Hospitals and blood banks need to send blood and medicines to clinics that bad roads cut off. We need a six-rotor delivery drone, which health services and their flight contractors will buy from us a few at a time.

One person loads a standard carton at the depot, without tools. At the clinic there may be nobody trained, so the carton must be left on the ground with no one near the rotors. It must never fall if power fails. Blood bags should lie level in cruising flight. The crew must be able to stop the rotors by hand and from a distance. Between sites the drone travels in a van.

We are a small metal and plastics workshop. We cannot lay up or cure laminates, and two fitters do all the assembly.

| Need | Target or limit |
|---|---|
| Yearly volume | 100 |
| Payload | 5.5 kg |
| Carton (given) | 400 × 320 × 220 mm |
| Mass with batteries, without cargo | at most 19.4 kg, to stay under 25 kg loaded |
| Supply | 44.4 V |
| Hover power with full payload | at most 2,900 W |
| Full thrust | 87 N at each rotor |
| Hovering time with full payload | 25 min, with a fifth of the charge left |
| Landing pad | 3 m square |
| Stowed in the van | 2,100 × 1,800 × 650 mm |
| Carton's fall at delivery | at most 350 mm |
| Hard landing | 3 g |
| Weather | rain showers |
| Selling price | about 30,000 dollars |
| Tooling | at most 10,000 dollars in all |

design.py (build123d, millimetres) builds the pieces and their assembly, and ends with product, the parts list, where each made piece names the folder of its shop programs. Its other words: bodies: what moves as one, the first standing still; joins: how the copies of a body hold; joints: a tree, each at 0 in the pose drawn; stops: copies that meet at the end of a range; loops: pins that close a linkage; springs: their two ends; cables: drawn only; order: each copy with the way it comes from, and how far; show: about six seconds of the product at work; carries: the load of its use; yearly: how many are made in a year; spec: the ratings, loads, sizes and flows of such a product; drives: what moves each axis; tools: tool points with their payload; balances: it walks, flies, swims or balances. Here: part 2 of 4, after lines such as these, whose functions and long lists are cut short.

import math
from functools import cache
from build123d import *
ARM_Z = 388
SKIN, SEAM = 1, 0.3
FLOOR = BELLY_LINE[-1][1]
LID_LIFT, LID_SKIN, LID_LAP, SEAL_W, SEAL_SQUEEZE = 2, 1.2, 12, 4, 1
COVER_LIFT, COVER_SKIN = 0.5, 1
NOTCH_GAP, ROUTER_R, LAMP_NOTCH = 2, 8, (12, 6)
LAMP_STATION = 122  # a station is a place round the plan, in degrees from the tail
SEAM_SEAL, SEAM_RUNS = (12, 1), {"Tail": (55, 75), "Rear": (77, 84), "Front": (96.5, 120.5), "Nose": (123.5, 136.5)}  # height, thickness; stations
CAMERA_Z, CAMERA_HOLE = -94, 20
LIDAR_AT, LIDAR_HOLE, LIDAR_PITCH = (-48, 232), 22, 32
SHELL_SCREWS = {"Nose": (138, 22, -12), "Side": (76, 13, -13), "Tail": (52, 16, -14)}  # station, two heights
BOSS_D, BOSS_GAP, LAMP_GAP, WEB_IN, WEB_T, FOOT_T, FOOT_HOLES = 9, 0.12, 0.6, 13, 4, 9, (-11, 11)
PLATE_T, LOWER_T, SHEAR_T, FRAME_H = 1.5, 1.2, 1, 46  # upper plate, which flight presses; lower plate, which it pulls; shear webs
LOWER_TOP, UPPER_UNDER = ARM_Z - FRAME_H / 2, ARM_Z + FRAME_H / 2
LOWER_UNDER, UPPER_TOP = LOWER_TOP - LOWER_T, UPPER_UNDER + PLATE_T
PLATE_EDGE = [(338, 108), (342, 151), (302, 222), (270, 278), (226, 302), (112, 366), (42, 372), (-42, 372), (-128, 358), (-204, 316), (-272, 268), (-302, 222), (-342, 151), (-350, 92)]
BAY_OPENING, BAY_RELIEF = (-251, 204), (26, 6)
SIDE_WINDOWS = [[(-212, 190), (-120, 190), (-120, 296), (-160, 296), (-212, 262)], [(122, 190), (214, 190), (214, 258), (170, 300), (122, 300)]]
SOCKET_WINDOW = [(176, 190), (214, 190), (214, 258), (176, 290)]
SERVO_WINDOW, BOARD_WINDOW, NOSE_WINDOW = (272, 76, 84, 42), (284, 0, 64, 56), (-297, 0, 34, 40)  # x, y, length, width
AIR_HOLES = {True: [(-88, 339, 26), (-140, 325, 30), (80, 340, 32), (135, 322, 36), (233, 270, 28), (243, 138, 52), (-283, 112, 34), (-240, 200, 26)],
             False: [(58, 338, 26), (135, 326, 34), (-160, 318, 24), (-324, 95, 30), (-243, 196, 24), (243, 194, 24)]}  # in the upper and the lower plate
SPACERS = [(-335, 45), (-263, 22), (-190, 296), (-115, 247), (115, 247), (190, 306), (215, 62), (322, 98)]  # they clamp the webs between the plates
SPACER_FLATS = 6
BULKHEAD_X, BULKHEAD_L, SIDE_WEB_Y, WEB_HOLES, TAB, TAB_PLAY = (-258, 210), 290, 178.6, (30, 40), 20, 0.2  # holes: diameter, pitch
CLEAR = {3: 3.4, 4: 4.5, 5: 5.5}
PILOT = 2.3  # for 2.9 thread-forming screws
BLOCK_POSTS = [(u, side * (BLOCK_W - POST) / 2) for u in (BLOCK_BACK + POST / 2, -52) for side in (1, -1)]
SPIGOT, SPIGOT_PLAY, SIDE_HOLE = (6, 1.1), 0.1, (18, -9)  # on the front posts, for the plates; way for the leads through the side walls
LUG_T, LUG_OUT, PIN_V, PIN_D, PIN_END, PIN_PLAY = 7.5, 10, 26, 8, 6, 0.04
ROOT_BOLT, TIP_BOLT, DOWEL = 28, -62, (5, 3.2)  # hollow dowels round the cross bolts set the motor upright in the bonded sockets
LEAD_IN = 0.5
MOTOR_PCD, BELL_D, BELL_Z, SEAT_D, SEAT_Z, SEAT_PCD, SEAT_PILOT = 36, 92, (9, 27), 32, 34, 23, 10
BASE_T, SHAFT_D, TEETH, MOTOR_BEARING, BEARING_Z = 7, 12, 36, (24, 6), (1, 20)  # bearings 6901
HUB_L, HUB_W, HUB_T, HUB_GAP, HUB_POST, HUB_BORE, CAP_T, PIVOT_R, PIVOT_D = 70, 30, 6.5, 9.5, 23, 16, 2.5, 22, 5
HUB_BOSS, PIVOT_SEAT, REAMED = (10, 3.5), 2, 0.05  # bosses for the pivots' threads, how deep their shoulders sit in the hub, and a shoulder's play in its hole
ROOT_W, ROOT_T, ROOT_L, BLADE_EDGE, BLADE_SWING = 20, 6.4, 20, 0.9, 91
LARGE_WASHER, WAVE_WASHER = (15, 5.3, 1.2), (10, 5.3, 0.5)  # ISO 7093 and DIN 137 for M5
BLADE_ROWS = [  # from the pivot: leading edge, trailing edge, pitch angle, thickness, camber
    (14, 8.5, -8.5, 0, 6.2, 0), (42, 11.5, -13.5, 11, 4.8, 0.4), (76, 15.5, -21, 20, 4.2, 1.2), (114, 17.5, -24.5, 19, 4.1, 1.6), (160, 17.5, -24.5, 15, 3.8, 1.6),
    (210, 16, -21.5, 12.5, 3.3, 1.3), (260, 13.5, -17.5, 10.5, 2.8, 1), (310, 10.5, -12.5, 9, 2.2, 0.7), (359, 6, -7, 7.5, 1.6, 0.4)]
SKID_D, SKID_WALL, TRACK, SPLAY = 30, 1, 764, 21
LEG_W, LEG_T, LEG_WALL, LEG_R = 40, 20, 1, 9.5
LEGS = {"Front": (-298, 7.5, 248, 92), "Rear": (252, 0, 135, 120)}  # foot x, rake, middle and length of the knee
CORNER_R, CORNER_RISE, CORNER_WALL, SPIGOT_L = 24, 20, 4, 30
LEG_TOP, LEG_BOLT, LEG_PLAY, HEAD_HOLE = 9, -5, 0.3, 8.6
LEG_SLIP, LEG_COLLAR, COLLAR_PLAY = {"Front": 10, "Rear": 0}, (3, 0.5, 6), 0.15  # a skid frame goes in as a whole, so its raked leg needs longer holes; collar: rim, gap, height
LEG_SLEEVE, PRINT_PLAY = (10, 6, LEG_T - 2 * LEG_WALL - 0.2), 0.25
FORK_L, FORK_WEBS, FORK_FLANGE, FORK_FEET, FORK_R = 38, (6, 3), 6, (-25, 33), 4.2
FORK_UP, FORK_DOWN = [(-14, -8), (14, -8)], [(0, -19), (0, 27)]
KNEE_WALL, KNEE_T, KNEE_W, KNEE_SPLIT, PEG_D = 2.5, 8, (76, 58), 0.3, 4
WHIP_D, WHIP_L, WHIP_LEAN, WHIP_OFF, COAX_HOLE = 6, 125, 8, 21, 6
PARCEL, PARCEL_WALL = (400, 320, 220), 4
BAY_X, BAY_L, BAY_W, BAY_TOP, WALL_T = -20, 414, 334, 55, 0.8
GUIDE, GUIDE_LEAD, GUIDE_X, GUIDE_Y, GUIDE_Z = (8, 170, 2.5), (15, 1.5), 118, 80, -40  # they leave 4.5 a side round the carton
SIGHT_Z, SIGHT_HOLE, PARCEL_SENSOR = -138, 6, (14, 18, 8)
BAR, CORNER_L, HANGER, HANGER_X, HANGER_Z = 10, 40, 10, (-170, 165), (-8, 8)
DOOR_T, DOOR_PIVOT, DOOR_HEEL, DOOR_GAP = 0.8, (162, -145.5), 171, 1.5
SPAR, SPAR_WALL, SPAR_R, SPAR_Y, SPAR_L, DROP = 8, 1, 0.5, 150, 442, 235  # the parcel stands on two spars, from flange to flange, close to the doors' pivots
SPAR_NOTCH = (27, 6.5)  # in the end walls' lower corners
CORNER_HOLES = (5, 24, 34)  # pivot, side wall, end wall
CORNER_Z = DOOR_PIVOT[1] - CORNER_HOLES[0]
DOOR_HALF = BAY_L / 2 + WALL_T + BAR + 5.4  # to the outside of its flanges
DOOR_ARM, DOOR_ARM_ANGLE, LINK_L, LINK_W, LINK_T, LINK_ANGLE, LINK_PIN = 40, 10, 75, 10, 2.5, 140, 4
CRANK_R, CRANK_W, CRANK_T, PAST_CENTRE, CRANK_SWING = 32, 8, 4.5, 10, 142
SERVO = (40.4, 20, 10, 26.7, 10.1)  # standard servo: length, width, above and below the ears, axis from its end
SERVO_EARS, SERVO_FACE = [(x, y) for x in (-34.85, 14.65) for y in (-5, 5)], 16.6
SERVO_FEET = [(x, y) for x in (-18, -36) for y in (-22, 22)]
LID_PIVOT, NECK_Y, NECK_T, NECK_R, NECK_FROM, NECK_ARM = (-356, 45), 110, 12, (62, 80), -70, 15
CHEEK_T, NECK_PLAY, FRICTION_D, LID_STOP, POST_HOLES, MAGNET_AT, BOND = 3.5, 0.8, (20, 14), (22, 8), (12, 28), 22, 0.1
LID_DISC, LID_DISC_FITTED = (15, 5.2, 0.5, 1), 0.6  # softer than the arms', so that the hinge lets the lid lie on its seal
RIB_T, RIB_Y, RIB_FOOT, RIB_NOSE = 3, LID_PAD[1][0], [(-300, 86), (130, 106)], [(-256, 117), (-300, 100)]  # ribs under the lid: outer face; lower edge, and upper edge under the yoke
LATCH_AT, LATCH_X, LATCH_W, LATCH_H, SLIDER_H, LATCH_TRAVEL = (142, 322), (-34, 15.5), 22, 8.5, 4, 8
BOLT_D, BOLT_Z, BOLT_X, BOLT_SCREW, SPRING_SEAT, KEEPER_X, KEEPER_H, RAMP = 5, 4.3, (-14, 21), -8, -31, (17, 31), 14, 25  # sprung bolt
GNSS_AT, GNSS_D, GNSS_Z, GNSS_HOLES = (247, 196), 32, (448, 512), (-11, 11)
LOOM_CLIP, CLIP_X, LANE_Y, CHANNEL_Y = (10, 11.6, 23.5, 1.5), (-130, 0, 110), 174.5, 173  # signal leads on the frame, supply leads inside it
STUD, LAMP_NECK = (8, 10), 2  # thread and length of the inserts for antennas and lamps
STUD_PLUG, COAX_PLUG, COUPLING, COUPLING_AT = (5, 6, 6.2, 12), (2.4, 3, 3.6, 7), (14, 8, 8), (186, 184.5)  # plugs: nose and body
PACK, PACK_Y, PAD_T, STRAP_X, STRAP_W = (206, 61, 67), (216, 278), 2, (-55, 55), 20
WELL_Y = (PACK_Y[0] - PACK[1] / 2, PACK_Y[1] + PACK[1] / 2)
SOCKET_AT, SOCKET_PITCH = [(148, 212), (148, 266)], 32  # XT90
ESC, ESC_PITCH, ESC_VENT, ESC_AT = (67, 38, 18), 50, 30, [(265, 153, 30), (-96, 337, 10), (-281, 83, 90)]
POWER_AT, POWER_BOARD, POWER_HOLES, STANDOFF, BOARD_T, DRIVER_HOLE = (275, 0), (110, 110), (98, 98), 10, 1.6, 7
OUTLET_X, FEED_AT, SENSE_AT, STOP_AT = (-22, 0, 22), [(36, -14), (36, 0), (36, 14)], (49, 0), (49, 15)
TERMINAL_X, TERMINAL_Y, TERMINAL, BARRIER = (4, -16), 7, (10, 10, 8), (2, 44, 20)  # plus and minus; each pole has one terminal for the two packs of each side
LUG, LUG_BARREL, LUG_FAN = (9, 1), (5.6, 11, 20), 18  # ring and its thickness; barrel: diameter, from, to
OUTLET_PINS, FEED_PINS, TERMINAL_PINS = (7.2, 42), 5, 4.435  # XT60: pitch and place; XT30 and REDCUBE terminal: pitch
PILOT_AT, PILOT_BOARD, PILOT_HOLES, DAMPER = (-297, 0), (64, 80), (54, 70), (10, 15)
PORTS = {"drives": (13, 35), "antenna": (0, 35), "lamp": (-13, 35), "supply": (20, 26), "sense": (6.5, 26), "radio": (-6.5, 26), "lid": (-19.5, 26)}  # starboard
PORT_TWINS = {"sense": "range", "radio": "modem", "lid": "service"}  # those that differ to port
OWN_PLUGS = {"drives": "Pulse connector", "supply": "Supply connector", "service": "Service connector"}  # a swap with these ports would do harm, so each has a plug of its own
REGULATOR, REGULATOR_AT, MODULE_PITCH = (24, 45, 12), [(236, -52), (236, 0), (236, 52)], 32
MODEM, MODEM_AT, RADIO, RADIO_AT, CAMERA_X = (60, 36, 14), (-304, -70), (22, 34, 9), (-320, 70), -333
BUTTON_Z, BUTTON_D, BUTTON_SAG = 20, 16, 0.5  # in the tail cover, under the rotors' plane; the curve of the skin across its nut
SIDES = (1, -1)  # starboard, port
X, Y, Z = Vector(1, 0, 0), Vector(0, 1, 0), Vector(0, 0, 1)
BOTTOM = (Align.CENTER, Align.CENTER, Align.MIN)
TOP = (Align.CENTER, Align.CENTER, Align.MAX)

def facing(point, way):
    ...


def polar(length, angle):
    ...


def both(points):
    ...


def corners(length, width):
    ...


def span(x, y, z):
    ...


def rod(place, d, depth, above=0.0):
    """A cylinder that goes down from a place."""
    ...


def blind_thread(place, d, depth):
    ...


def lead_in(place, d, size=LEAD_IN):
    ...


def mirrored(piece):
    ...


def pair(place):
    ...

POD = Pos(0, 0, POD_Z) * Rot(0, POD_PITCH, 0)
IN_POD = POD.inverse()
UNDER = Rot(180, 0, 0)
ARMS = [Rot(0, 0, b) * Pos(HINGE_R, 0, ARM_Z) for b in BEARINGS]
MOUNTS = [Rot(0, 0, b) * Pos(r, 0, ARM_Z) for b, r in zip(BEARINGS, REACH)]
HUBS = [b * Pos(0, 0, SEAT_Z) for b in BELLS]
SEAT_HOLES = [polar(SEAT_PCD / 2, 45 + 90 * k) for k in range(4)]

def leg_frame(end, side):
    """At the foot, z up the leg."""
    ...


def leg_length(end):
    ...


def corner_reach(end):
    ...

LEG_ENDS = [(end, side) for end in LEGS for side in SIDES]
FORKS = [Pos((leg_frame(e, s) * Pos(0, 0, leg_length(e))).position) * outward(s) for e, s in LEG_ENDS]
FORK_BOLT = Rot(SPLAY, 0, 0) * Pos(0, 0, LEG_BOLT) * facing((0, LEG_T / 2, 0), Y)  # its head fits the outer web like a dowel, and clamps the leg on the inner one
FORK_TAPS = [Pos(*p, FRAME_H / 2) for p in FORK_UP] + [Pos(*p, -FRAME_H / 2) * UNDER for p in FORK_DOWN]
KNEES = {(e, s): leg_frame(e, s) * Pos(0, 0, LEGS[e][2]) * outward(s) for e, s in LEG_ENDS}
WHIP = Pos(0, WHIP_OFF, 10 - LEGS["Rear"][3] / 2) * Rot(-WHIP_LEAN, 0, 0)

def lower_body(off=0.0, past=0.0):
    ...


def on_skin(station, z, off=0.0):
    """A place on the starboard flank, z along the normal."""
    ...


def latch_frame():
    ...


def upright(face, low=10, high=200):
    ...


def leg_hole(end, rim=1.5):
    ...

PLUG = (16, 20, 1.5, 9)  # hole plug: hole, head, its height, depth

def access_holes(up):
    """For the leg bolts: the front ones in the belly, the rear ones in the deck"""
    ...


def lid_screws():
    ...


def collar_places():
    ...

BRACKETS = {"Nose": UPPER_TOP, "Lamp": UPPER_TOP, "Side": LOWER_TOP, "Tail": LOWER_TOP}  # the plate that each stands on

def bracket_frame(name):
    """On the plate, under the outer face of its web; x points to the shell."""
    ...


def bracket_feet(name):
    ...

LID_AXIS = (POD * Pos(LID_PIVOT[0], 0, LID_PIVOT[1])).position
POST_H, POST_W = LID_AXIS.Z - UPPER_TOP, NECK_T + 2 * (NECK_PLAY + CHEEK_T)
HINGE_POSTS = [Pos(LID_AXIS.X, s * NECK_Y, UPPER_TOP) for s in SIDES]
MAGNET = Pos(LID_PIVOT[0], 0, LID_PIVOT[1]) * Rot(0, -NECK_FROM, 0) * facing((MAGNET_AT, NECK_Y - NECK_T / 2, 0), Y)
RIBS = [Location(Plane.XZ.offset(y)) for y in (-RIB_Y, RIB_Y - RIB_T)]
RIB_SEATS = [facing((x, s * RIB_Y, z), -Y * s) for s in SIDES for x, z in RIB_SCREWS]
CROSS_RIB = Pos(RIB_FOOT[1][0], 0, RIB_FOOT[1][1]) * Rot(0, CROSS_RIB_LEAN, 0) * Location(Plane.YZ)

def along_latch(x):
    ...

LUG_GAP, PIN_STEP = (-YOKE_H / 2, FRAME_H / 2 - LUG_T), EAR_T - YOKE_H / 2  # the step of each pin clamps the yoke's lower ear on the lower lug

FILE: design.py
@cache
def make_motor_windings():
    with BuildPart() as windings:
        with BuildSketch(Plane.XY.offset(BELL_Z[0] + 1)):
            Circle(BELL_D / 2 - 3.8)
            Circle(28, mode=Mode.SUBTRACT)
            with PolarLocations(37, TEETH):
                Rectangle(14, 1.4, mode=Mode.SUBTRACT)
        extrude(amount=BELL_Z[1] - BELL_Z[0] - 3)
    return windings.part


@cache
def make_motor_bearing():
    with BuildPart() as bearing:
        Cylinder(MOTOR_BEARING[0] / 2, MOTOR_BEARING[1], align=BOTTOM)
        Hole(SHAFT_D / 2 + 0.02)
    return bearing.part


@cache
def make_motor_bell():
    rim, low, high, seat = BELL_D / 2, *BELL_Z, SEAT_D / 2
    with BuildPart() as bell:
        with BuildSketch(Plane.XZ):
            Polygon((0, 0.2), (7.5, 0.2), (7.5, 0.9), (SHAFT_D / 2, 0.9), (SHAFT_D / 2, 26.1), (7.5, 26.1), (7.5, 26.6), (seat, 26.6), (seat, high + 1), (rim - 3.5, high - 1.4), (rim - 3.5, low),
                    (rim, low), (rim, high - 1), (rim - 1.5, high + 0.3), (seat, high + 3), (seat, SEAT_Z), (SEAT_PILOT / 2, SEAT_Z), (SEAT_PILOT / 2, SEAT_Z + 3), (0, SEAT_Z + 3), align=None)
        revolve(axis=Axis.Z)
        with BuildSketch(Plane.XY.offset(high - 3)):
            Circle(rim - 4)
            Circle(seat + 5, mode=Mode.SUBTRACT)
            with PolarLocations(rim / 2, 6):
                Rectangle(rim, 5, mode=Mode.SUBTRACT)  # spokes
        extrude(amount=10, mode=Mode.SUBTRACT)
        add([rod(Pos(h + Z * SEAT_Z), 3, 7) for h in SEAT_HOLES], mode=Mode.SUBTRACT)
    return bell.part


@cache
def make_prop_hub():
    with BuildPart() as hub:
        with BuildSketch():
            SlotOverall(HUB_L, HUB_W)
        extrude(amount=HUB_T)
        Box(HUB_POST, HUB_W, HUB_T + HUB_GAP, align=BOTTOM)
        with GridLocations(2 * PIVOT_R, 0, 2, 1):
            Cylinder(HUB_BOSS[0] / 2, HUB_BOSS[1], align=TOP)
        top = Pos(0, 0, HUB_T + HUB_GAP)
        add([rod(top, HUB_BORE, HUB_GAP), rod(top, SEAT_PILOT + 0.05, 20), lead_in(UNDER, SEAT_PILOT + 0.05), *[rod(top * Pos(h), CLEAR[3], 20) for h in SEAT_HOLES]], mode=Mode.SUBTRACT)
        add([rod(top * Pos(s * PIVOT_R, 0), 4, 20) for s in SIDES], mode=Mode.SUBTRACT)
        add([rod(Pos(s * PIVOT_R, 0, HUB_T), PIVOT_D + REAMED, PIVOT_SEAT) for s in SIDES], mode=Mode.SUBTRACT)  # the shoulder takes the blade's pull, not the thread
    return hub.part


@cache
def make_hub_cap():
    with BuildPart() as cap:
        with BuildSketch():
            SlotCenterToCenter(2 * PIVOT_R, HUB_L - 2 * PIVOT_R)
            RectangleRounded(HUB_POST + 2, HUB_W, 3)
            with Locations(*SEAT_HOLES):
                Circle(CLEAR[3] / 2, mode=Mode.SUBTRACT)
            with GridLocations(2 * PIVOT_R, 0, 2, 1):
                Circle((PIVOT_D + REAMED) / 2, mode=Mode.SUBTRACT)
        extrude(amount=CAP_T)
    return cap.part


AIRFOIL = [(0, 0, 0), (0.08, 0.7, 0.3), (0.3, 1, 0.9), (0.65, 0.7, 0.85), (1, 0, 0)]  # along the chord: share of thickness and of camber


def blade_line(row, face):
    """Points from leading to trailing edge on the upper face (1), the lower (-1) or the camber line (0)."""
    x, lead, trail, pitch, thick, camber = row
    edge = max(BLADE_EDGE, 3.2 - x / 25)
    chord = [(lead + (trail - lead) * f, t, c) for f, t, c in AIRFOIL]
    return [Vector(x, y, y * math.tan(math.radians(pitch)) + camber * c + face * (edge + (thick - edge) * t) / 2) for y, t, c in chord]


def blade_curve(points):
    return Edge.make_spline(points, parameters=[f for f, _, _ in AIRFOIL])


@cache
def make_blade(hand=1):
    """Hand 1 turns anticlockwise. Bought in balanced pairs; the bush in its root is drawn as one with it"""
    if hand < 0:
        return mirrored(make_blade())
    faces = [(blade_line(row, 1), blade_line(row, -1)) for row in BLADE_ROWS]
    sections = [Wire([blade_curve(a), Edge.make_line(a[-1], b[-1]), blade_curve(b), Edge.make_line(b[0], a[0])]) for a, b in faces]
    with BuildPart() as blade:
        with BuildSketch() as root:
            Circle(ROOT_W / 2)
            Rectangle(ROOT_L, ROOT_W, align=(Align.MIN, Align.CENTER))
            fillet(root.vertices().group_by(Axis.X)[-1], 2)
        extrude(amount=ROOT_T / 2, both=True, taper=2)
        add(Solid.make_loft(sections))
        Hole((PIVOT_D + REAMED) / 2)
    return blade.part


# ======== Landing gear
@cache
def make_leg_fork():
    seat, gap, high, turn = -LEG_T / 2, LEG_T / 2 + LEG_PLAY, FRAME_H / 2, math.radians(SPLAY)
    at = lambda n, z: (n / math.cos(turn) - z * math.tan(turn), z)
    inner, outer, neck = seat - FORK_WEBS[0], gap + FORK_WEBS[1], high - FORK_FLANGE
    with BuildPart() as fork:
        with BuildSketch(Plane.YZ) as profile:
            Polygon((FORK_FEET[0], -high), at(seat, -high), at(seat, neck), at(gap, neck), at(gap, -high), (FORK_FEET[1], -high), (FORK_FEET[1], -neck),
                    at(outer, -neck), at(outer, high), at(inner, high), at(inner, -neck), (FORK_FEET[0], -neck), align=None)
            fillet([v for v in profile.vertices() if abs(abs(v.Y) - neck) < 0.01 and FORK_FEET[0] + 1 < v.X < FORK_FEET[1] - 1], FORK_R)
        extrude(amount=FORK_L / 2, both=True)
        add([s for p in FORK_TAPS for s in blind_thread(p, 4, FORK_FLANGE + 1.5)], mode=Mode.SUBTRACT)
        add([rod(FORK_BOLT, HEAD_HOLE, 0, FORK_WEBS[1] + 1), rod(FORK_BOLT, 5, outer - inner)], mode=Mode.SUBTRACT)
    return fork.part


def leg_section(less=0.0):
    with BuildSketch(mode=Mode.PRIVATE) as section:
        RectangleRounded(LEG_W - 2 * less, LEG_T - 2 * less, LEG_R - less)
    return section.face()


def leg_run(end):
    """From and to, up the leg from its foot."""
    return corner_reach(end) + CORNER_RISE, leg_length(end) + LEG_TOP


def leg_holes(end):
    """x, z, diameter of the holes through the flat sides."""
    rake = math.radians(LEGS[end][1])
    return [(0, LEGS[end][2], PEG_D + 2 * PRINT_PLAY), (-LEG_BOLT * math.sin(rake), leg_length(end) + LEG_BOLT * math.cos(rake), CLEAR[5])]


COAX_ENTRY = Vector(LEG_W / 2, 0, LEGS["Rear"][2] + LEGS["Rear"][3] / 2 + 10)


@cache
def make_leg(end):
    with BuildPart() as leg:  # one tube from skid to frame: the knee's halves only clasp it
        add(upright(leg_section(), *leg_run(end)))
        add(upright(leg_section(LEG_WALL), *leg_run(end)), mode=Mode.SUBTRACT)
        add([rod(facing((x, LEG_T, z), Y), d, 2 * LEG_T) for x, z, d in leg_holes(end)], mode=Mode.SUBTRACT)
        if end == "Rear":
            add(rod(facing(COAX_ENTRY, X), COAX_HOLE, 4, 1), mode=Mode.SUBTRACT)
    return leg.part


@cache
def make_leg_collar(side=1):
    if side < 0:
        return mirrored(make_leg_collar())
    (rim, gap, high), in_leg = LEG_COLLAR, leg_frame("Front", 1).inverse() * POD
    with BuildPart() as collar:  # shuts the belly's hole round a front leg
        add(upright(leg_hole("Front", rim), LEGS["Front"][2], leg_length("Front")))
        add(lower_body(gap + high).moved(in_leg), mode=Mode.INTERSECT)
        add(lower_body(gap).moved(in_leg), mode=Mode.SUBTRACT)
        add(upright(leg_section(-COLLAR_PLAY), *leg_run("Front")), mode=Mode.SUBTRACT)
    return collar.part


@cache
def make_leg_sleeve():
    with BuildPart() as tube:  # bonded inside a leg, where it takes the bolt's pull
        Cylinder(LEG_SLEEVE[0] / 2, LEG_SLEEVE[2])
        Hole(LEG_SLEEVE[1] / 2)
    return tube.part


SKID_RUN = (LEGS["Front"][0] + corner_reach("Front") + 6, LEGS["Rear"][0] - corner_reach("Rear") - 6)


@cache
def make_skid():
    with BuildPart() as skid:
        with BuildSketch(Plane.YZ.offset(SKID_RUN[0])):
            Circle(SKID_D / 2)
            Circle(SKID_D / 2 - SKID_WALL, mode=Mode.SUBTRACT)
        extrude(amount=SKID_RUN[1] - SKID_RUN[0])
    return skid.part


@cache
def make_skid_corner(end):
    """The skid leaves along +x, the leg upward."""
    rake, reach = LEGS[end][1], corner_reach(end)
    bend, leg = Pos(reach, 0, CORNER_R), Rot(0, rake, 0)

    def elbow(less):
        with BuildPart(mode=Mode.PRIVATE) as body:
            for share, swell in ((0, 0), (0.25, 0.08), (0.5, 0.4), (0.75, 0.85), (1, 1)):
                with BuildSketch(Plane(bend * Rot(0, share * (90 + rake), 0) * Pos(0, 0, -CORNER_R) * Rot(0, -90, 0))):
                    SlotOverall(SKID_D - 0.1 + swell * (LEG_W + 2 - SKID_D) - 2 * less, SKID_D - 0.3 + swell * (LEG_T + 2 - SKID_D) - 2 * less)
            loft()
        return body.part

    with BuildPart() as corner:
        add(elbow(0))
        add(upright(leg_section(-1.2), reach - 0.5, reach + CORNER_RISE).moved(leg))
        add(rod(facing((reach + 6, 0, 0), X), SKID_D, 6.5))
        add(rod(facing((reach + 6 + SPIGOT_L, 0, 0), X), SKID_D - 2 * (SKID_WALL + PRINT_PLAY), SPIGOT_L))
        add(upright(leg_section(LEG_WALL + PRINT_PLAY), reach + CORNER_RISE, reach + CORNER_RISE + SPIGOT_L).moved(leg))
        chamfer([*corner.faces().sort_by(Axis.X)[-1].edges(), *corner.faces().sort_by(Axis.Z)[-1].edges()], 1)
        add(elbow(CORNER_WALL - 0.5), mode=Mode.SUBTRACT)
        add(rod(facing((reach + 6 + SPIGOT_L, 0, 0), X), SKID_D - 2 * CORNER_WALL, SPIGOT_L + 7), mode=Mode.SUBTRACT)
        add(upright(leg_section(CORNER_WALL), reach - 1, reach + CORNER_RISE + SPIGOT_L).moved(leg), mode=Mode.SUBTRACT)
    return corner.part


def knee_screws(end):
    """All four heads lie in the outer half."""
    high = LEGS[end][3] / 2
    return [facing((s * x, KNEE_T - 2, z), Y) for x, z in ((KNEE_W[0] / 2 - 7, high - 24), (KNEE_W[1] / 2 - 4.5, 12 - high)) for s in SIDES]


@cache
def make_knee_half(end, inner=False):
    high, (top, bottom) = LEGS[end][3] / 2, KNEE_W
    with BuildPart() as half:
        add(upright(leg_section(-KNEE_WALL), -high, high))
        chamfer(half.edges().group_by(Axis.Z)[0] + half.edges().group_by(Axis.Z)[-1], 1.2)
        with BuildSketch(Plane.XZ) as cheeks:
            Polygon((-bottom / 2, 2 - high), (bottom / 2, 2 - high), (top / 2, high - 16), (LEG_W / 2, high - 3), (-LEG_W / 2, high - 3), (-top / 2, high - 16), align=None)
            fillet(cheeks.vertices(), 5)
        extrude(amount=-KNEE_T)
        with BuildSketch(Plane.XZ):  # the cheeks are hollow
            add(cheeks.sketch_local)
            offset(amount=-2)
            Rectangle(LEG_W + 2 * KNEE_WALL, 2 * high, mode=Mode.SUBTRACT)
            with Locations(*[(p.position.X, p.position.Z) for p in knee_screws(end)]):
                Rectangle(top, 10, mode=Mode.SUBTRACT)
        extrude(amount=2 - KNEE_T, mode=Mode.SUBTRACT)
        split(bisect_by=Plane.XZ.offset(-KNEE_SPLIT), keep=Keep.BOTTOM)
        add(upright(leg_section(), -high, high), mode=Mode.SUBTRACT)
        add(rod(facing((0, LEG_T / 2 + 1, 0), Y), PEG_D, 4))
        for screw in knee_screws(end):
            add([rod(screw, PILOT, KNEE_T, 2)] if inner else [rod(screw, 3.2, KNEE_T), rod(screw, 6.2, 0, 10)], mode=Mode.SUBTRACT)
        if inner and end == "Rear":
            add([rod(WHIP * Pos(0, 0, 18), WHIP_D + 6, 21), span((-4, 4), (LEG_T / 2 + 1, WHIP_OFF - 3), (7 - high, 26 - high))])
            add([rod(WHIP * Pos(0, 0, 19), WHIP_D + PRINT_PLAY, 19), rod(WHIP, COAX_PLUG[2] + 0.6, 10)], mode=Mode.SUBTRACT)
    return half.part


# ======== Frame
def local_xy(place):
    return place.position.X, place.position.Y


ESCS = [Pos(x, s * y, LOWER_TOP) * Rot(0, 0, s * a) for s in SIDES for x, y, a in ESC_AT]
SOCKETS = [Pos(*p, UPPER_TOP) for p in both(SOCKET_AT)]
HANGERS = both([(x, BAY_W / 2 + WALL_T + HANGER / 2) for x in HANGER_X])
BLOCK_XY = [local_xy(a * Pos(*p)) for a in ARMS for p in BLOCK_POSTS]
POWER_XY = [(POWER_AT[0] + x, y) for x, y in corners(*POWER_HOLES)]
PILOT_XY = [(PILOT_AT[0] + x, y) for x, y in corners(*PILOT_HOLES)]
ESC_XY = [local_xy(e * Pos(s * ESC_PITCH / 2, 0)) for e in ESCS for s in SIDES]
CAMERA_XY = [(CAMERA_X, s * 9) for s in SIDES]
MODULE_XY = [(x, y + s * MODULE_PITCH / 2) for x, y in REGULATOR_AT for s in SIDES] + [(MODEM_AT[0] + s * MODULE_PITCH / 2, MODEM_AT[1]) for s in SIDES]
SOCKET_XY = [local_xy(p * Pos(0, s * SOCKET_PITCH / 2)) for p in SOCKETS for s in SIDES]
FORK_XY = {z: [local_xy(f * Pos(*p)) for f in FORKS for p in holes] for z, holes in ((UPPER_TOP, FORK_UP), (LOWER_TOP, FORK_DOWN))}
FOOT_XY = {z: both([local_xy(bracket_frame(n) * p) for n in BRACKETS if BRACKETS[n] == z for p in bracket_feet(n)]) for z in (UPPER_TOP, LOWER_TOP)}
FOOT_XY[UPPER_TOP] += both([(GNSS_AT[0] + x, GNSS_AT[1]) for x in GNSS_HOLES] + [(LID_AXIS.X + x, NECK_Y) for x in POST_HOLES])
WELL_L = WELL_Y[1] - WELL_Y[0]
SIDE_WEB_L = BULKHEAD_X[1] - BULKHEAD_X[0]
BULKHEADS = [Pos(x, 0) * Rot(0, 0, 90) for x in BULKHEAD_X]
WELL_WEBS = [Pos(p) * Rot(0, 0, 90) for p in both([(s * (PACK[0] / 2 + 6), sum(WELL_Y) / 2) for s in SIDES])]
SIDE_WEBS = [Pos(p) for p in both([(sum(BULKHEAD_X) / 2, SIDE_WEB_Y)])]
TABS = {BULKHEAD_L: (-115, 0, 115), WELL_L: (-35, 35), SIDE_WEB_L: range(-216, 217, 72)}
SPIGOT_XY = [local_xy(a * Pos(*p)) for a in ARMS for p in BLOCK_POSTS[2:]]

def frame_plate(level):
    """The outline and cut-outs of the plate whose top is at that level."""
    upper = level == UPPER_TOP
    small = both(SPACERS) + HANGERS + FOOT_XY[level] + (PILOT_XY + MODULE_XY + SOCKET_XY if upper else POWER_XY + ESC_XY + CAMERA_XY)
    with BuildSketch(mode=Mode.PRIVATE) as plate:
        Polygon(*PLATE_EDGE, *[(x, -y) for x, y in PLATE_EDGE[::-1]], align=None)
        fillet(plate.vertices(), 8)
        with Locations((sum(BAY_OPENING) / 2, 0)):
            Rectangle(BAY_OPENING[1] - BAY_OPENING[0], BAY_W + 2 * WALL_T + 0.6, mode=Mode.SUBTRACT)
        with Locations(*both([(BAY_OPENING[0] + BAY_RELIEF[0] / 2, BAY_W / 2), (BAY_OPENING[1] - BAY_RELIEF[0] / 2, BAY_W / 2)])):
            RectangleRounded(BAY_RELIEF[0], 2 * BAY_RELIEF[1], 3, mode=Mode.SUBTRACT)
        for window in (SIDE_WINDOWS[0], SOCKET_WINDOW if upper else SIDE_WINDOWS[1]):
            with BuildSketch(mode=Mode.SUBTRACT) as hole:
                Polygon(*window, align=None)
                fillet(hole.vertices(), 8)
                mirror(about=Plane.XZ)
        windows = [NOSE_WINDOW, *[(SERVO_WINDOW[0] + 10 * upper, s * SERVO_WINDOW[1], SERVO_WINDOW[2] - 20 * upper, SERVO_WINDOW[3]) for s in SIDES]]
        if upper:
            windows += [(0, s * sum(WELL_Y) / 2, PACK[0] + 4, WELL_L + 5) for s in SIDES] + [(*local_xy(p), 12, 23) for p in SOCKETS] + [BOARD_WINDOW]
        else:
            windows += [(x, s * y, 30, 46) for s in SIDES for y in PACK_Y for x in range(-80, 81, 40)] + [(*POWER_AT, 84, 76)]
            windows += [(x, s * y, STRAP_W + 2, 3) for s in SIDES for y in (WELL_Y[0] - 0.5, WELL_Y[1] + 0.5) for x in STRAP_X]
        for x, y, length, width in windows:
            with Locations((x, y)):
                RectangleRounded(length, width, min(4, width / 2 - 0.5, length / 12), mode=Mode.SUBTRACT)
        for x, y, d in AIR_HOLES[upper]:
            with Locations(*both([(x, y)])):
                Circle(d / 2, mode=Mode.SUBTRACT)
        for places, length in ((BULKHEADS, BULKHEAD_L), (WELL_WEBS, WELL_L), (SIDE_WEBS, SIDE_WEB_L)):
            with Locations(*[p * Pos(t, 0) for p in places for t in TABS[length]]):
                Rectangle(TAB + TAB_PLAY, SHEAR_T + TAB_PLAY, mode=Mode.SUBTRACT)
        if upper:
            with Locations(*POWER_XY):
                Circle(DRIVER_HOLE / 2, mode=Mode.SUBTRACT)
        else:
            with Locations(*map(local_xy, ESCS)):
                Circle(ESC_VENT / 2, mode=Mode.SUBTRACT)
            for fork, (end, side) in zip(FORKS, LEG_ENDS):
                drop, slip = (FRAME_H + LOWER_T) / 2, 0.6 * LEG_SLIP[end]
                with Locations(local_xy(fork * Pos(side * (slip / 2 - drop * math.tan(math.radians(LEGS[end][1]))), drop * math.tan(math.radians(SPLAY))))):
                    RectangleRounded(LEG_W + 2 + slip, LEG_T + 3, 9, mode=Mode.SUBTRACT)
        with Locations(*small):
            Circle(CLEAR[3] / 2, mode=Mode.SUBTRACT)
        with Locations(*BLOCK_XY, *FORK_XY[level]):
            Circle(CLEAR[4] / 2, mode=Mode.SUBTRACT)
        with Locations(*SPIGOT_XY):
            Circle(SPIGOT[0] / 2, mode=Mode.SUBTRACT)  # reamed
    return plate.sketch


@cache
def make_lower_plate():
    with BuildPart() as plate:
        extrude(frame_plate(LOWER_TOP), LOWER_T, dir=Z)
    return plate.part


@cache
def make_upper_plate():
    with BuildPart() as plate:
        extrude(frame_plate(UPPER_TOP), PLATE_T, dir=Z)
    return plate.part


@cache
def make_web(length):
    hole, pitch = WEB_HOLES
    with BuildPart() as web:  # its edges and tabs are bonded to both plates
        with BuildSketch() as outline:
            Rectangle(length, FRAME_H)
            with Locations(*[(t, 0) for t in TABS[length]]):
                Rectangle(TAB, FRAME_H + 2 * LOWER_T)
            chamfer([v for v in outline.vertices() if abs(v.Y) > FRAME_H / 2 + 0.1], LEAD_IN)
            with GridLocations(pitch, 0, int(length // pitch), 1):
                Circle(hole / 2, mode=Mode.SUBTRACT)
        extrude(amount=SHEAR_T)
    return web.part


SPACER_TAP, POST_ENDS = 8, [way * Pos(0, 0, FRAME_H / 2) for way in (Rot(), UNDER)]
HANGER_TAPS = [facing((0, HANGER / 2, z), Y) for z in HANGER_Z]


@cache
def make_spacer():
    with BuildPart() as spacer:
        add(key_socket(FRAME_H / 2, SPACER_FLATS, FRAME_H))
        add([s for p in POST_ENDS for s in blind_thread(p, 3, SPACER_TAP)], mode=Mode.SUBTRACT)
    return spacer.part


@cache
def make_bay_hanger():
    with BuildPart() as hanger:
        Box(HANGER, HANGER, FRAME_H)
        add([s for p in POST_ENDS for s in blind_thread(p, 3, SPACER_TAP)] + [rod(p, 3, HANGER) for p in HANGER_TAPS], mode=Mode.SUBTRACT)
    return hanger.part


@cache
def make_battery_pad():
    with BuildPart() as pad:
        with BuildSketch():
            RectangleRounded(PACK[0] - 6, WELL_L - 6, 5)
        extrude(amount=PAD_T)
    return pad.part


# ======== Bay, doors and their drives
BAY_ENDS = [BAY_X + s * BAY_L / 2 for s in SIDES]
CORNER_X = [x + s * (WALL_T + BAR / 2) for x, s in zip(BAY_ENDS, SIDES)]
CORNER_LEVELS = (CORNER_Z, BAY_TOP - CORNER_L)
HANGER_HOLES = [(IN_POD * Pos(x, 0, ARM_Z + z)).position for x in HANGER_X for z in HANGER_Z]
SIDE_WALL_HOLES = [(x, z + CORNER_HOLES[1]) for x in CORNER_X for z in CORNER_LEVELS]
END_WALL_HOLES = [(s * DOOR_PIVOT[0], z + CORNER_HOLES[2]) for s in SIDES for z in CORNER_LEVELS]
DOOR_PIN = Vector(*DOOR_PIVOT) + polar(DOOR_ARM, DOOR_ARM_ANGLE)  # as y and z
CRANK_PIN = DOOR_PIN + polar(LINK_L, LINK_ANGLE)
CRANK_AXIS = CRANK_PIN + polar(CRANK_R, LINK_ANGLE + PAST_CENTRE)  # the shut door's load leans the crank on its stop
WASHER = (7, 3.2, 0.5)  # ISO 7089 M3
LINK_X, LINK_GAP = BAY_X + DOOR_HALF, WASHER[2] + LINK_PIN
SERVO_X = LINK_X + LINK_GAP + SERVO_FACE
SERVOS = [Location(Plane((SERVO_X, s * CRANK_AXIS.X, CRANK_AXIS.Y), -Z, -X)) for s in SIDES]
SERVO_STAND = SERVO_X - BAY_ENDS[0] - WALL_T


def on_link_plane(point, side, x=LINK_X):
    return Vector(x, side * point.X, point.Y)


@cache
def make_bay_side():
    low = DOOR_PIVOT[1] + 15
    with BuildPart() as wall:
        with BuildSketch():
            with Locations((BAY_X, (BAY_TOP + low) / 2)):
                RectangleRounded(BAY_L + 2 * (WALL_T + BAR), BAY_TOP - low, 2)
            with Locations(*[(BAY_X + x, z) for x in (-78, 0, 78) for z in (-83, 5)], (BAY_X - 161, 5), (BAY_X + 161, -83)):
                RectangleRounded(66, 76, 8, mode=Mode.SUBTRACT)
            with Locations((CORNER_X[0] + BAR / 2, DOOR_PIVOT[1] + DOOR_ARM)):
                RectangleRounded(8, 12, 2, mode=Mode.SUBTRACT)  # the door pin swings through
            with Locations(*SIDE_WALL_HOLES, *[(p.X, p.Z) for p in HANGER_HOLES]):
                Circle(CLEAR[3] / 2, mode=Mode.SUBTRACT)
        extrude(amount=WALL_T)
    return wall.part


@cache
def make_bay_end():
    low = FLOOR + 4
    with BuildPart() as wall:
        with BuildSketch():
            with Locations((0, (BAY_TOP + low) / 2)):
                RectangleRounded(BAY_W, BAY_TOP - low, 2)
            with Locations(*[(s * BAY_W / 2, low) for s in SIDES]):
                RectangleRounded(2 * SPAR_NOTCH[0], 2 * SPAR_NOTCH[1], 2, mode=Mode.SUBTRACT)  # the doors' spars swing through
            with Locations(*[(s * y, z) for s in SIDES for y, z in ((38, -113), (38, -47), (38, 19), (119, 19), (119, -113))]):
                RectangleRounded(64, 54, 8, mode=Mode.SUBTRACT)
            with Locations((0, SIGHT_Z)):
                Circle(SIGHT_HOLE / 2, mode=Mode.SUBTRACT)
            with Locations(*END_WALL_HOLES, *[((s * Pos(*p)).position.Y, (s * Pos(*p)).position.Z) for s in SERVOS for p in SERVO_FEET]):
                Circle(CLEAR[3] / 2, mode=Mode.SUBTRACT)
        extrude(amount=WALL_T)
    return wall.part


@cache
def make_bay_guide():
    with BuildPart() as guide:
        with BuildSketch(Plane.YZ):
            half, high = GUIDE[1] / 2, GUIDE[2]
            side = [(half, 0), (half, high - GUIDE_LEAD[1]), (half - GUIDE_LEAD[0], high)]
            Polygon(*side, *[(-y, z) for y, z in side[::-1]], align=None)
        extrude(amount=GUIDE[0] / 2, both=True)
    return guide.part


CORNER_TAPS = [facing((BAR / 2, 0, CORNER_HOLES[0]), X), facing((0, BAR / 2, CORNER_HOLES[1]), Y), facing((BAR / 2, 0, CORNER_HOLES[2]), X)]


@cache
def make_corner_block():
    with BuildPart() as block:
        Box(BAR, BAR, CORNER_L, align=BOTTOM)
        add([rod(p, 3, BAR) for p in CORNER_TAPS], mode=Mode.SUBTRACT)
    return block.part


DOOR_BEND_Z = FLOOR + 2 * DOOR_T


@cache
def door_flange(arm):
    """As y and z, above the bend; the rear flange has the arm for the link."""
    y, z = DOOR_PIVOT
    with BuildSketch(mode=Mode.PRIVATE) as flange:
        Polygon((DOOR_GAP, DOOR_BEND_Z), (DOOR_HEEL, DOOR_BEND_Z), (DOOR_HEEL, z + 5), (DOOR_HEEL - 4, z + 9), (y - 40, z + 9), (DOOR_GAP, z), align=None)
        if arm:
            with Locations(Pos((Vector(y, z + 2) + DOOR_PIN) / 2)):
                SlotCenterToCenter((DOOR_PIN - Vector(y, z + 2)).length, 13, rotation=math.degrees(math.atan2(DOOR_PIN.Y - z - 2, DOOR_PIN.X - y)))
            with Locations(DOOR_PIN):
                Circle(1.6, mode=Mode.SUBTRACT)
        with Locations(DOOR_PIVOT):
            Circle(2.1, mode=Mode.SUBTRACT)
    return flange.face()


@cache
def make_door(side=1):
    if side < 0:
        return mirrored(make_door())
    with BuildPart() as door:
        with BuildSketch(Plane.XZ.offset(-DOOR_GAP)):
            with Locations((BAY_X, FLOOR + 10)):
                RectangleRounded(2 * DOOR_HALF, 20, 2 * DOOR_T)
                RectangleRounded(2 * (DOOR_HALF - DOOR_T), 20 - 2 * DOOR_T, DOOR_T, mode=Mode.SUBTRACT)
        extrude(amount=DOOR_GAP - DOOR_HEEL)
        split(bisect_by=Plane.XY.offset(DOOR_BEND_Z), keep=Keep.BOTTOM)
        for way in SIDES:
            extrude(Plane.YZ.offset(BAY_X + way * DOOR_HALF) * door_flange(way > 0), DOOR_T, dir=-X * way)
    return door.part


@cache
def make_door_spar():
    with BuildPart() as spar:
        with BuildSketch(Plane.YZ):
            RectangleRounded(SPAR, SPAR, SPAR_R)
            Rectangle(SPAR - 2 * SPAR_WALL, SPAR - 2 * SPAR_WALL, mode=Mode.SUBTRACT)
        extrude(amount=SPAR_L / 2, both=True)
    return spar.part


@cache
def make_door_link():
    with BuildPart() as link:
        with BuildSketch():
            SlotCenterToCenter(LINK_L, LINK_W)
            with GridLocations(LINK_L, 0, 2, 1):
                Circle((LINK_PIN + REAMED) / 2, mode=Mode.SUBTRACT)
        extrude(amount=LINK_T)
    return link.part


@cache
def make_servo_bracket(hand=1):
    if hand < 0:
        return mirrored(make_servo_bracket())
    length, width, _, _, end = SERVO
    with BuildPart() as stand:  # in the servo's own frame
        add([span((-42, 21), (-17, 17), (-7, 0)), span((-12, 14), (-28, 0), (-7, 0))])
        add(span((12, 24), (-12, -CRANK_W / 2), (0, SERVO_FACE - 0.6)).moved(Rot(0, 0, 90 - LINK_ANGLE - PAST_CENTRE)))  # the crank's stop
        for side in SIDES:
            add(span((-42, -12), sorted((side * 13.5, side * 17)), (0, SERVO_STAND)))
            add(span((-42, -12), sorted((side * 13.5, side * 27)), (SERVO_STAND - FOOT_T, SERVO_STAND)))
        add(span((end - length - 0.3, end + 0.3), (-width / 2 - 0.3, width / 2 + 0.3), (-8, 1)), mode=Mode.SUBTRACT)
        add(span((end, end + 2), (-2.5, 2.5), (-8, 1)), mode=Mode.SUBTRACT)  # lets the lead pass
        add([rod(Pos(*p), PILOT, 7) for p in SERVO_EARS] + [rod(Pos(*p, SERVO_STAND), PILOT, FOOT_T) for p in SERVO_FEET], mode=Mode.SUBTRACT)
    return stand.part


@cache
def make_servo_case():
    length, width, above, below, end = SERVO
    with BuildPart() as case:
        add(span((end - length, end), (-width / 2, width / 2), (-below, above)))
        fillet(case.edges().filter_by(Axis.Z), 1)
        with BuildSketch():
            with Locations((end - length / 2, 0)):
                RectangleRounded(54.5, width, 1.6)
            with Locations(*SERVO_EARS):
                Circle(2.2, mode=Mode.SUBTRACT)
        extrude(amount=2.5)
        with Locations((0, 0, above)):
            Cylinder(6.5, 1.6, align=BOTTOM)
        add(rod(Pos(0, 0, above + 1.6), 6.1, 4), mode=Mode.SUBTRACT)
    return case.part


@cache
def make_servo_crank():
    with BuildPart() as crank:  # aluminium arm on the 25-tooth spline
        with BuildSketch(Plane.XY.offset(SERVO_FACE)):
            Circle(6.5)
            with Locations((CRANK_R / 2, 0)):
                SlotCenterToCenter(CRANK_R, CRANK_W)
        extrude(amount=-CRANK_T)
        add([rod(Pos(0, 0, SERVO_FACE), 5.9, SERVO_FACE - SERVO[2] + 2), rod(Pos(0, 0, SERVO_FACE), 5.4, 0, 1.5)])
        add(rod(Pos(CRANK_R, 0, SERVO_FACE), 3, 5), mode=Mode.SUBTRACT)
    return crank.part


@cache
def make_parcel():
    with BuildPart() as parcel:
        Box(*PARCEL, align=BOTTOM)
        fillet(parcel.edges(), 4)
        with Locations((0, 0, PARCEL_WALL)):
            Box(*[size - 2 * PARCEL_WALL for size in PARCEL], align=BOTTOM, mode=Mode.SUBTRACT)
    return parcel.part


def bare_board(size, holes):
    with BuildPart() as board:
        with BuildSketch():
            RectangleRounded(*size, 3)
            with Locations(*corners(*holes)):
                Circle(1.6, mode=Mode.SUBTRACT)
        extrude(amount=BOARD_T)
    return board.part


@cache
def make_power_board():
    pins = both([(x + s * OUTLET_PINS[0] / 2, OUTLET_PINS[1]) for x in OUTLET_X for s in SIDES]) + [(x + s * FEED_PINS / 2, y) for x, y in FEED_AT for s in SIDES]
    with BuildPart() as board:
        add(bare_board(POWER_BOARD, POWER_HOLES))
        with Locations(*pins):
            Hole(1.35)
        with Locations(*both([(x, TERMINAL_Y) for x in TERMINAL_X])):
            with GridLocations(TERMINAL_PINS, TERMINAL_PINS, 3, 3):
                Hole(1.85 / 2)
    return board.part


@cache
def make_flight_controller():
    return bare_board(PILOT_BOARD, PILOT_HOLES)


@cache
def make_module(size, holes, fins=0, through=False):
    """A cased unit, with tapped holes in its base or with counterbored ones right through"""
    with BuildPart() as case:
        Box(*size, align=BOTTOM)
        fillet(case.edges().filter_by(Axis.Z), 2.5)
        if fins:
            with Locations((0, 0, size[2])):
                with GridLocations(0, 5, 1, fins):
                    Box(size[0], 3, 4, align=TOP, mode=Mode.SUBTRACT)
        add([rod(Pos(*p) * UNDER, CLEAR[3] if through else 3, 6) for p in holes], mode=Mode.SUBTRACT)
        if through:
            add([rod(Pos(*p, size[2]), 6.5, size[2] - BOARD_T) for p in holes], mode=Mode.SUBTRACT)
    return case.part


ESC_HOLES = tuple((s * ESC_PITCH / 2, 0) for s in SIDES)
REGULATOR_HOLES = tuple((0, s * MODULE_PITCH / 2) for s in SIDES)
MODEM_HOLES = tuple((s * MODULE_PITCH / 2, 0) for s in SIDES)
CAMERA_HOLES = tuple((0, y) for _, y in CAMERA_XY)
LIDAR_TAPS = tuple((s * LIDAR_PITCH / 2, 0) for s in SIDES)


@cache
def make_camera():
    with BuildPart() as camera:
        add(make_module((26, 30, 34), CAMERA_HOLES))
        add(rod(facing((-36, 0, 19), -X), 15, 24))
    return camera.part


@cache
def make_camera_window():
    with BuildPart() as window:
        with BuildSketch(Plane.XZ):
            with BuildLine():
                Polyline((0, -3), (CAMERA_HOLE / 2 - 0.15, -3), (CAMERA_HOLE / 2 - 0.15, 0), (14, 0), (14, 1.5))
                RadiusArc((14, 1.5), (0, 9), -17)
                Line((0, 9), (0, -3))
            make_face()
        revolve(axis=Axis.Z)
    return window.part


@cache
def make_range_sensor():
    with BuildPart() as sensor:
        add(make_module((42, 26, 14), LIDAR_TAPS))
        add(rod(Pos(), LIDAR_HOLE - 1, 10))
    return sensor.part


@cache
def make_lamp():
    with BuildPart() as lamp:
        Cylinder(11, 11, align=BOTTOM)
        fillet(lamp.edges().group_by(Axis.Z)[-1], 6)
        Cylinder(14, 4, align=BOTTOM)  # bezel
        Cylinder(LAMP_NOTCH[0] / 2 - 0.5, LAMP_NECK, align=TOP)  # seats on its bracket
        Cylinder(STUD[0] / 2, STUD[1] + LAMP_NECK, align=TOP)
        add(rod(Pos(0, 0, -STUD[1] - LAMP_NECK) * UNDER, *STUD_PLUG[:2]), mode=Mode.SUBTRACT)  # socket
    return lamp.part


@cache
def make_gnss_antenna():
    with BuildPart() as antenna:
        Cylinder(GNSS_D / 2, GNSS_Z[1] - GNSS_Z[0], align=BOTTOM)
        fillet(antenna.edges().group_by(Axis.Z)[-1], 4)
        Cylinder(STUD[0] / 2, STUD[1], align=TOP)
        add(rod(Pos(0, 0, -STUD[1]) * UNDER, *STUD_PLUG[:2]), mode=Mode.SUBTRACT)  # socket
    return antenna.part


@cache
def make_whip_antenna():
    with BuildPart() as whip:
        Cylinder(WHIP_D / 2, WHIP_L, align=BOTTOM)
        fillet(whip.edges().group_by(Axis.Z)[-1], 2.5)
        add(rod(UNDER, *COAX_PLUG[:2]), mode=Mode.SUBTRACT)  # MMCX socket
    return whip.part


@cache
def make_round_plug(nose, reach, body, length):
    with BuildPart() as plug:
        Cylinder(nose / 2 + 0.01, reach, align=BOTTOM)
        Cylinder(body / 2, length, align=TOP)
    return plug.part


@cache
def make_grommet():
    with BuildPart() as grommet:
        Cylinder(COAX_HOLE / 2, LEG_WALL + 1, align=TOP)
        Cylinder(COAX_HOLE / 2 + 1.2, 1.2, align=BOTTOM)
        with Locations((0, 0, -LEG_WALL - 0.7)):
            Cylinder(COAX_HOLE / 2 + 0.8, 1, align=TOP)
        add(rod(Pos(0, 0, 2), 3, 6), mode=Mode.SUBTRACT)
    return grommet.part


@cache
def make_hole_plug():
    hole, head, high, deep = PLUG
    with BuildPart() as plug:
        with BuildSketch(Plane.XZ):
            Polygon((0, 0), (hole / 2 - 1.2, 0), (hole / 2 - 1.2, -deep), (hole / 2 - 0.55, -deep), (hole / 2 + 0.35, -3.8), (hole / 2 - 0.05, -SKIN - 0.2), (hole / 2 - 0.05, 0),
                    (head / 2, 0), (head / 2, high - 0.3), (head / 4, high), (0, high), align=None)
        revolve(axis=Axis.Z)
        with Locations((0, 0, -0.8)):
            with PolarLocations(hole / 2, 6):
                Box(hole / 2, 1.8, deep, align=TOP, mode=Mode.SUBTRACT)  # between its fingers
    return plug.part


@cache
def make_loom_clip():
    length, width, high, wall = LOOM_CLIP
    with BuildPart() as clip:
        with BuildSketch(Plane.YZ):
            with Locations((0, high / 2)):
                Rectangle(width, high)
                RectangleRounded(width - 2 * wall, high - 2 * wall, 1.5, mode=Mode.SUBTRACT)
        extrude(amount=length / 2, both=True)
    return clip.part


@cache
def make_battery():
    with BuildPart() as pack:
        Box(*PACK, align=BOTTOM)
        fillet(pack.edges().filter_by(Axis.X), 3)
    return pack.part


@cache
def make_battery_strap():
    high = LOWER_T + PAD_T + PACK[2]
    with BuildPart() as strap:
        with BuildSketch(Plane.YZ):
            with Locations((0, high / 2)):
                RectangleRounded(WELL_L + 2, high + 2, 2)
                RectangleRounded(WELL_L, high, 1, mode=Mode.SUBTRACT)
        extrude(amount=STRAP_W / 2, both=True)
    return strap.part


@cache
def make_battery_socket():
    with BuildPart() as socket:  # XT90, panel type, with its flange under the plate
        add(span((-7, 7), (-20, 20), (-PLATE_T - 6, -PLATE_T)))
        add(span((-5.5, 5.5), (-11, 11), (-16, 10)))
        add(span((-4.3, 4.3), (-9.8, 9.8), (0, 10)), mode=Mode.SUBTRACT)
        add([rod(Pos(0, s * SOCKET_PITCH / 2), 3, 10) for s in SIDES], mode=Mode.SUBTRACT)
    return socket.part


@cache
def make_battery_plug():
    with BuildPart() as plug:  # XT90-S
        add([span((-4.32, 4.32), (-9.82, 9.82), (0, 10)), span((-5.5, 5.5), (-11, 11), (10, 26))])
    return plug.part


@cache
def make_drive_connector():
    with BuildPart() as connector:  # XT60, board socket with its plug; the mouth points to +y
        add(span((-8, 8), (-16, 16), (0, 8.2)))
        chamfer(connector.edges().filter_by(Axis.Y).group_by(Axis.X)[0], 2)
    return connector.part


@cache
def make_power_terminal():
    with BuildPart() as terminal:
        Box(*TERMINAL, align=BOTTOM)
        Hole(2.5)
    return terminal.part


@cache
def make_cable_lug():
    (ring, thick), (barrel, start, end) = LUG, LUG_BARREL
    with BuildPart() as lug:  # its lead leaves along +y
        Cylinder(ring / 2, thick, align=BOTTOM)
        add([span((-2, 2), (0, start + 2), (0, thick)), rod(facing((0, end, barrel / 2 + 0.1), Y), barrel, end - start)])
        Hole(2.65)
    return lug.part


@cache
def make_terminal_barrier():
    thick, length, high = BARRIER
    with BuildPart() as barrier:  # stands between the plus and the minus lugs
        Box(thick, length, high, align=BOTTOM)
        fillet(barrier.edges().filter_by(Axis.X).group_by(Axis.Z)[-1], 4)
        Box(3 * thick, length, thick, align=BOTTOM)
    return barrier.part


@cache
def make_damper():
    d, high = DAMPER
    with BuildPart() as damper:  # four of them tune the flight controller to 22 Hz, about a quarter of the blades' beat in hover
        with BuildSketch(Plane.XZ):
            Polygon((1.5, 0), (d / 2, 0), (d / 2, high / 3), (0.3 * d, high / 2), (d / 2, high * 2 / 3), (d / 2, high), (1.5, high), align=None)
        revolve(axis=Axis.Z)
    return damper.part


@cache
def make_standoff():
    with BuildPart() as standoff:
        add(key_socket(STANDOFF, NUTS[3][0], STANDOFF))
        Hole(1.5)
    return standoff.part


@cache
def make_stop_button():
    with BuildPart() as button:
        Cylinder(BUTTON_D / 2, 22, align=TOP)
        Cylinder(BUTTON_D / 2 + 3, 3, align=BOTTOM)
        Cylinder(BUTTON_D / 2, 7, align=BOTTOM)
        fillet(button.edges().group_by(Axis.Z)[-1], 2)
    return button.part


@cache
def make_block(*size):
    with BuildPart() as block:
        Box(*size, align=BOTTOM)
    return block.part


@cache
def make_ring(d, bore, high):
    with BuildPart() as ring:
        Cylinder(d / 2, high, align=BOTTOM)
        if bore:
            Hole(bore / 2)
    return ring.part


# ======== Standard fasteners
@cache
def make_insert(d, length):
    with BuildPart() as insert:
        Cylinder((d + 1) / 2, length, align=TOP)
        Hole(d / 2)
    return insert.part


BUTTON_HEADS = {3: (5.7, 1.65, 2), 4: (7.6, 2.2, 2.5), 5: (9.5, 2.75, 3)}  # ISO 7380: diameter, height, key
NUTS, THIN_NUTS = {3: (5.5, 2.4, 4), 5: (8, 4.7, 6.2)}, {3: (5.5, 1.5, 1.5), 16: (19, 3, 3)}  # across flats, hexagon's height, whole height


def key_socket(top, key, depth):
    return Solid.extrude(Face(Wire.make_polygon([polar(key / math.sqrt(3), 60 * k) + Z * top for k in range(6)])), -Z * depth)


@cache
def make_screw(d, length):
    head, high, key = BUTTON_HEADS[d]
    with BuildPart() as screw:
        with BuildSketch(Plane.XZ):
            Polygon((0, -length), (0.38 * d, -length), (d / 2, 0.12 * d - length), (d / 2, 0), (head / 2, 0), (head / 2, 0.15 * high), (0.42 * head, 0.55 * high), (0.24 * head, high), (0, high), align=None)
        revolve(axis=Axis.Z)
        add(key_socket(high, key, 0.6 * high), mode=Mode.SUBTRACT)
    return screw.part


@cache
def make_cap_screw(length):
    with BuildPart() as screw:  # ISO 4762, M5
        Cylinder(4.25, 5, align=BOTTOM)
        Cylinder(2.5, length, align=TOP)
        chamfer(screw.edges().group_by(Axis.Z)[0] + screw.edges().group_by(Axis.Z)[-1], 0.5)
        add(key_socket(5, 4, 2.75), mode=Mode.SUBTRACT)
    return screw.part


@cache
def make_tapping_screw(length):
    with BuildPart() as screw:
        with BuildSketch(Plane.XZ):
            Polygon((0, -length), (0.3, -length), (1.45, 2.3 - length), (1.45, 0), (2.75, 0), (2.75, 1.4), (1.8, 2.4), (0, 2.4), align=None)
        revolve(axis=Axis.Z)
        add([span((-1.3, 1.3), (-0.35, 0.35), (1.2, 3)), span((-0.35, 0.35), (-1.3, 1.3), (1.2, 3))], mode=Mode.SUBTRACT)
    return screw.part


@cache
def make_nut(d, thin=False):
    flats, hexagon, high = THIN_NUTS[d] if thin else NUTS[d]
    with BuildPart() as nut:
        add(key_socket(hexagon, flats, hexagon))
        Cylinder(0.45 * flats, high, align=BOTTOM)
        Hole(d / 2)
    return nut.part


SHOULDER_SCREWS = {  # ISO 7379 and its smaller kin: shoulder and its length, thread and its length, head and its height, neck and its length
    "Blade pivot": (PIVOT_D, PIVOT_SEAT + HUB_GAP + CAP_T, 4, 8, 9, 4, 3, 2), "Door pivot": (4, 6, 3, 7, 7, 3, 2.2, 1.5), "Link pin": (LINK_PIN, LINK_PIN, 3, 7, 7, 3, 2.2, 1.5)}


@cache
def make_shoulder_screw(name):
    shoulder, length, d, thread, head, high, neck, neck_l = SHOULDER_SCREWS[name]
    with BuildPart() as screw:
        with Locations((0, 0, length)):
            Cylinder(head / 2, high, align=BOTTOM)
        Cylinder(shoulder / 2, length, align=BOTTOM)
        Cylinder(neck / 2, neck_l, align=TOP)
        with Locations((0, 0, -neck_l)):
            Cylinder(d / 2, thread - neck_l, align=TOP)
        chamfer(screw.edges().group_by(Axis.Z)[0] + screw.edges().group_by(Axis.Z)[-1], 0.3)
        add(key_socket(length + high, shoulder / 2, high / 2), mode=Mode.SUBTRACT)
    return screw.part


# ======== Where each copy stands
def from_above(points, z):
    return [Pos(*p, z) for p in points]


def on_ports(piece):
    """The flight controller's ports that have this connector."""
    ports = [(name if side > 0 else PORT_TWINS.get(name, name), x, side * y) for side in SIDES for name, (x, y) in PORTS.items()]
    return from_above([(PILOT_AT[0] + x, y) for name, x, y in ports if OWN_PLUGS.get(name, "Signal connector") == piece], PILOT_TOP)


def from_below(points, z):
    return [Pos(*p, z) * UNDER for p in points]


def across_y(x, y, z):
    return facing((x, y, z), Y if y > 0 else -Y)


LATCHES = [POD * p for p in pair(latch_frame())]
LAMPS = [POD * p for p in pair(on_skin(LAMP_STATION, 0, LAMP_NECK - SKIN - LAMP_GAP))]
POWER_TOP, PILOT_TOP = LOWER_TOP + STANDOFF + BOARD_T, UPPER_TOP + DAMPER[1] + BOARD_T
CROSS_BOLTS = [p for a, m in zip(ARMS, MOUNTS) for p in (a * Pos(ROOT_BOLT, 0), m * Pos(TIP_BOLT, 0))]
SHELL_SPOTS = {name: [(station, z) for z in heights] for name, (station, *heights) in SHELL_SCREWS.items()}
KNEE_HALVES = {key: (place, place * Rot(0, 0, 180)) for key, place in KNEES.items()}  # outer, inner
BAY_SHELF, MODULE_Z = FLOOR + DOOR_T + SPAR, UPPER_TOP + STANDOFF
LID_NUTS = [facing((LID_AXIS.X, s * (NECK_Y - POST_W / 2), LID_AXIS.Z), -Y * s) for s in SIDES]
HINGE_SEATS = [a * Pos(0, PIN_V, -FRAME_H / 2) * UNDER for a in ARMS]
PIVOTS = [h * Pos(s * PIVOT_R, 0, HUB_T) for h in HUBS for s in SIDES]
TERMINALS = [(POWER_AT[0] + x, s) for s in SIDES for x in TERMINAL_X]
STUD_ENDS = [p * Pos(0, 0, -STUD[1] - LAMP_NECK) for p in LAMPS] + from_above(both([GNSS_AT]), GNSS_Z[0] - STUD[1])
UPRIGHT_WEB = Pos(0, SHEAR_T / 2, ARM_Z) * Location(Plane.XZ)


def shell_places(names, off):
    return [POD * p for name in names for spot in SHELL_SPOTS[name] for p in pair(on_skin(*spot, off))]


PLACES = {
    "Lower plate": [Pos(0, 0, LOWER_UNDER)],
    "Upper plate": [Pos(0, 0, UPPER_UNDER)],
    "Root block": ARMS,
    "Leg fork": FORKS,
    "Spacer": from_above(both(SPACERS), ARM_Z),
    "Bay hanger": from_above(HANGERS, ARM_Z),
    "Bulkhead": [p * UPRIGHT_WEB for p in BULKHEADS],
    "Well web": [p * UPRIGHT_WEB for p in WELL_WEBS],
    "Side web": [p * UPRIGHT_WEB for p in SIDE_WEBS],
    "Lower block screw": from_below(BLOCK_XY, LOWER_UNDER),
    "Upper block screw": from_above(BLOCK_XY, UPPER_TOP),
    "Lower fork screw": from_below(FORK_XY[LOWER_TOP], LOWER_UNDER),
    "Upper fork screw": from_above(FORK_XY[UPPER_TOP], UPPER_TOP),

    "Lower spacer screw": from_below(both(SPACERS) + HANGERS, LOWER_UNDER),
    "Upper spacer screw": from_above(both(SPACERS) + HANGERS, UPPER_TOP),
    "Lower foot screw": from_below(FOOT_XY[LOWER_TOP], LOWER_UNDER),
    "Upper foot screw": from_below(FOOT_XY[UPPER_TOP], UPPER_UNDER),
    **{f"{name} bracket {side}": [place] for name in SHELL_SCREWS for side, place in zip(("starboard", "port"), pair(bracket_frame(name)))},
    "Lamp bracket": pair(bracket_frame("Lamp")),
    "Antenna post": from_above(both([GNSS_AT]), UPPER_TOP),
    "Hinge post": HINGE_POSTS,
    "Insert": shell_places(SHELL_SCREWS, -SKIN - BOSS_GAP),
    "Stud insert": [p * Pos(0, 0, -LAMP_NECK) for p in LAMPS] + from_above(both([GNSS_AT]), GNSS_Z[0]),
    **{name: [POD] for name in ("Belly", "Deck", "Nose cover", "Tail cover", "Lid", "Lid seal", "Nose hatch seal", "Tail hatch seal", "Hinge yoke", "Door starboard", "Door port")},
    "Shell screw": shell_places(["Side"], 0),
    "Cover washer": shell_places(["Nose", "Tail"], 0),
    "Cover screw": shell_places(["Nose", "Tail"], COVER_LIFT + COVER_SKIN),
    **{f"{name} seam seal": [POD, POD * UNDER] for name in SEAM_RUNS},
    "Lid insert": [POD * p * Pos(0, 0, -LID_SKIN - BOND) for p in lid_screws()],
    "Lid screw": [POD * p for p in lid_screws()],
    "Lid rib": [POD * p for p in RIBS],
    "Lid cross rib": [POD * CROSS_RIB],
    "Rib screw": [POD * p * Pos(0, 0, RIB_T) for p in RIB_SEATS],
    "Lid bolt": [across_y(LID_AXIS.X, s * (NECK_Y + POST_W / 2 + LARGE_WASHER[2]), LID_AXIS.Z) for s in SIDES],
    "Lid washer": LID_NUTS + [across_y(LID_AXIS.X, s * (NECK_Y + POST_W / 2), LID_AXIS.Z) for s in SIDES],
    "Disc spring": [p * Pos(0, 0, LARGE_WASHER[2]) for p in LID_NUTS],
    "Lid nut": [p * Pos(0, 0, LARGE_WASHER[2] + LID_DISC_FITTED) for p in LID_NUTS],
    "Antenna collar": collar_places(),
    "Hole plug": [POD * p for up in (-1, 1) for p in access_holes(up)],
    "Lid magnet": [POD * MAGNET],
    "Lid sensor": [facing(((POD * MAGNET).position.X - 4, NECK_Y - POST_W / 2, (POD * MAGNET).position.Z), -Y)],
    "Latch case starboard": LATCHES[:1],
    "Latch case port": LATCHES[1:],
    "Keeper starboard": LATCHES[:1],
    "Keeper port": LATCHES[1:],
    "Latch spring": [p * along_latch(SPRING_SEAT) for p in LATCHES],
    "Latch bolt": [p * Location(Plane((BOLT_X[0], 0, BOLT_Z), Y, X)) for p in LATCHES],
    "Latch slider": [p * Pos(BOLT_SCREW, 0, LATCH_H) for p in LATCHES],
    "Latch screw": [p * Pos(BOLT_SCREW, 0, LATCH_H + SLIDER_H / 2) for p in LATCHES],
    "Arm yoke": ARMS,
    "Hinge pin": [a * Pos(0, PIN_V, PIN_STEP) for a in ARMS],
    "Hinge spring": HINGE_SEATS,
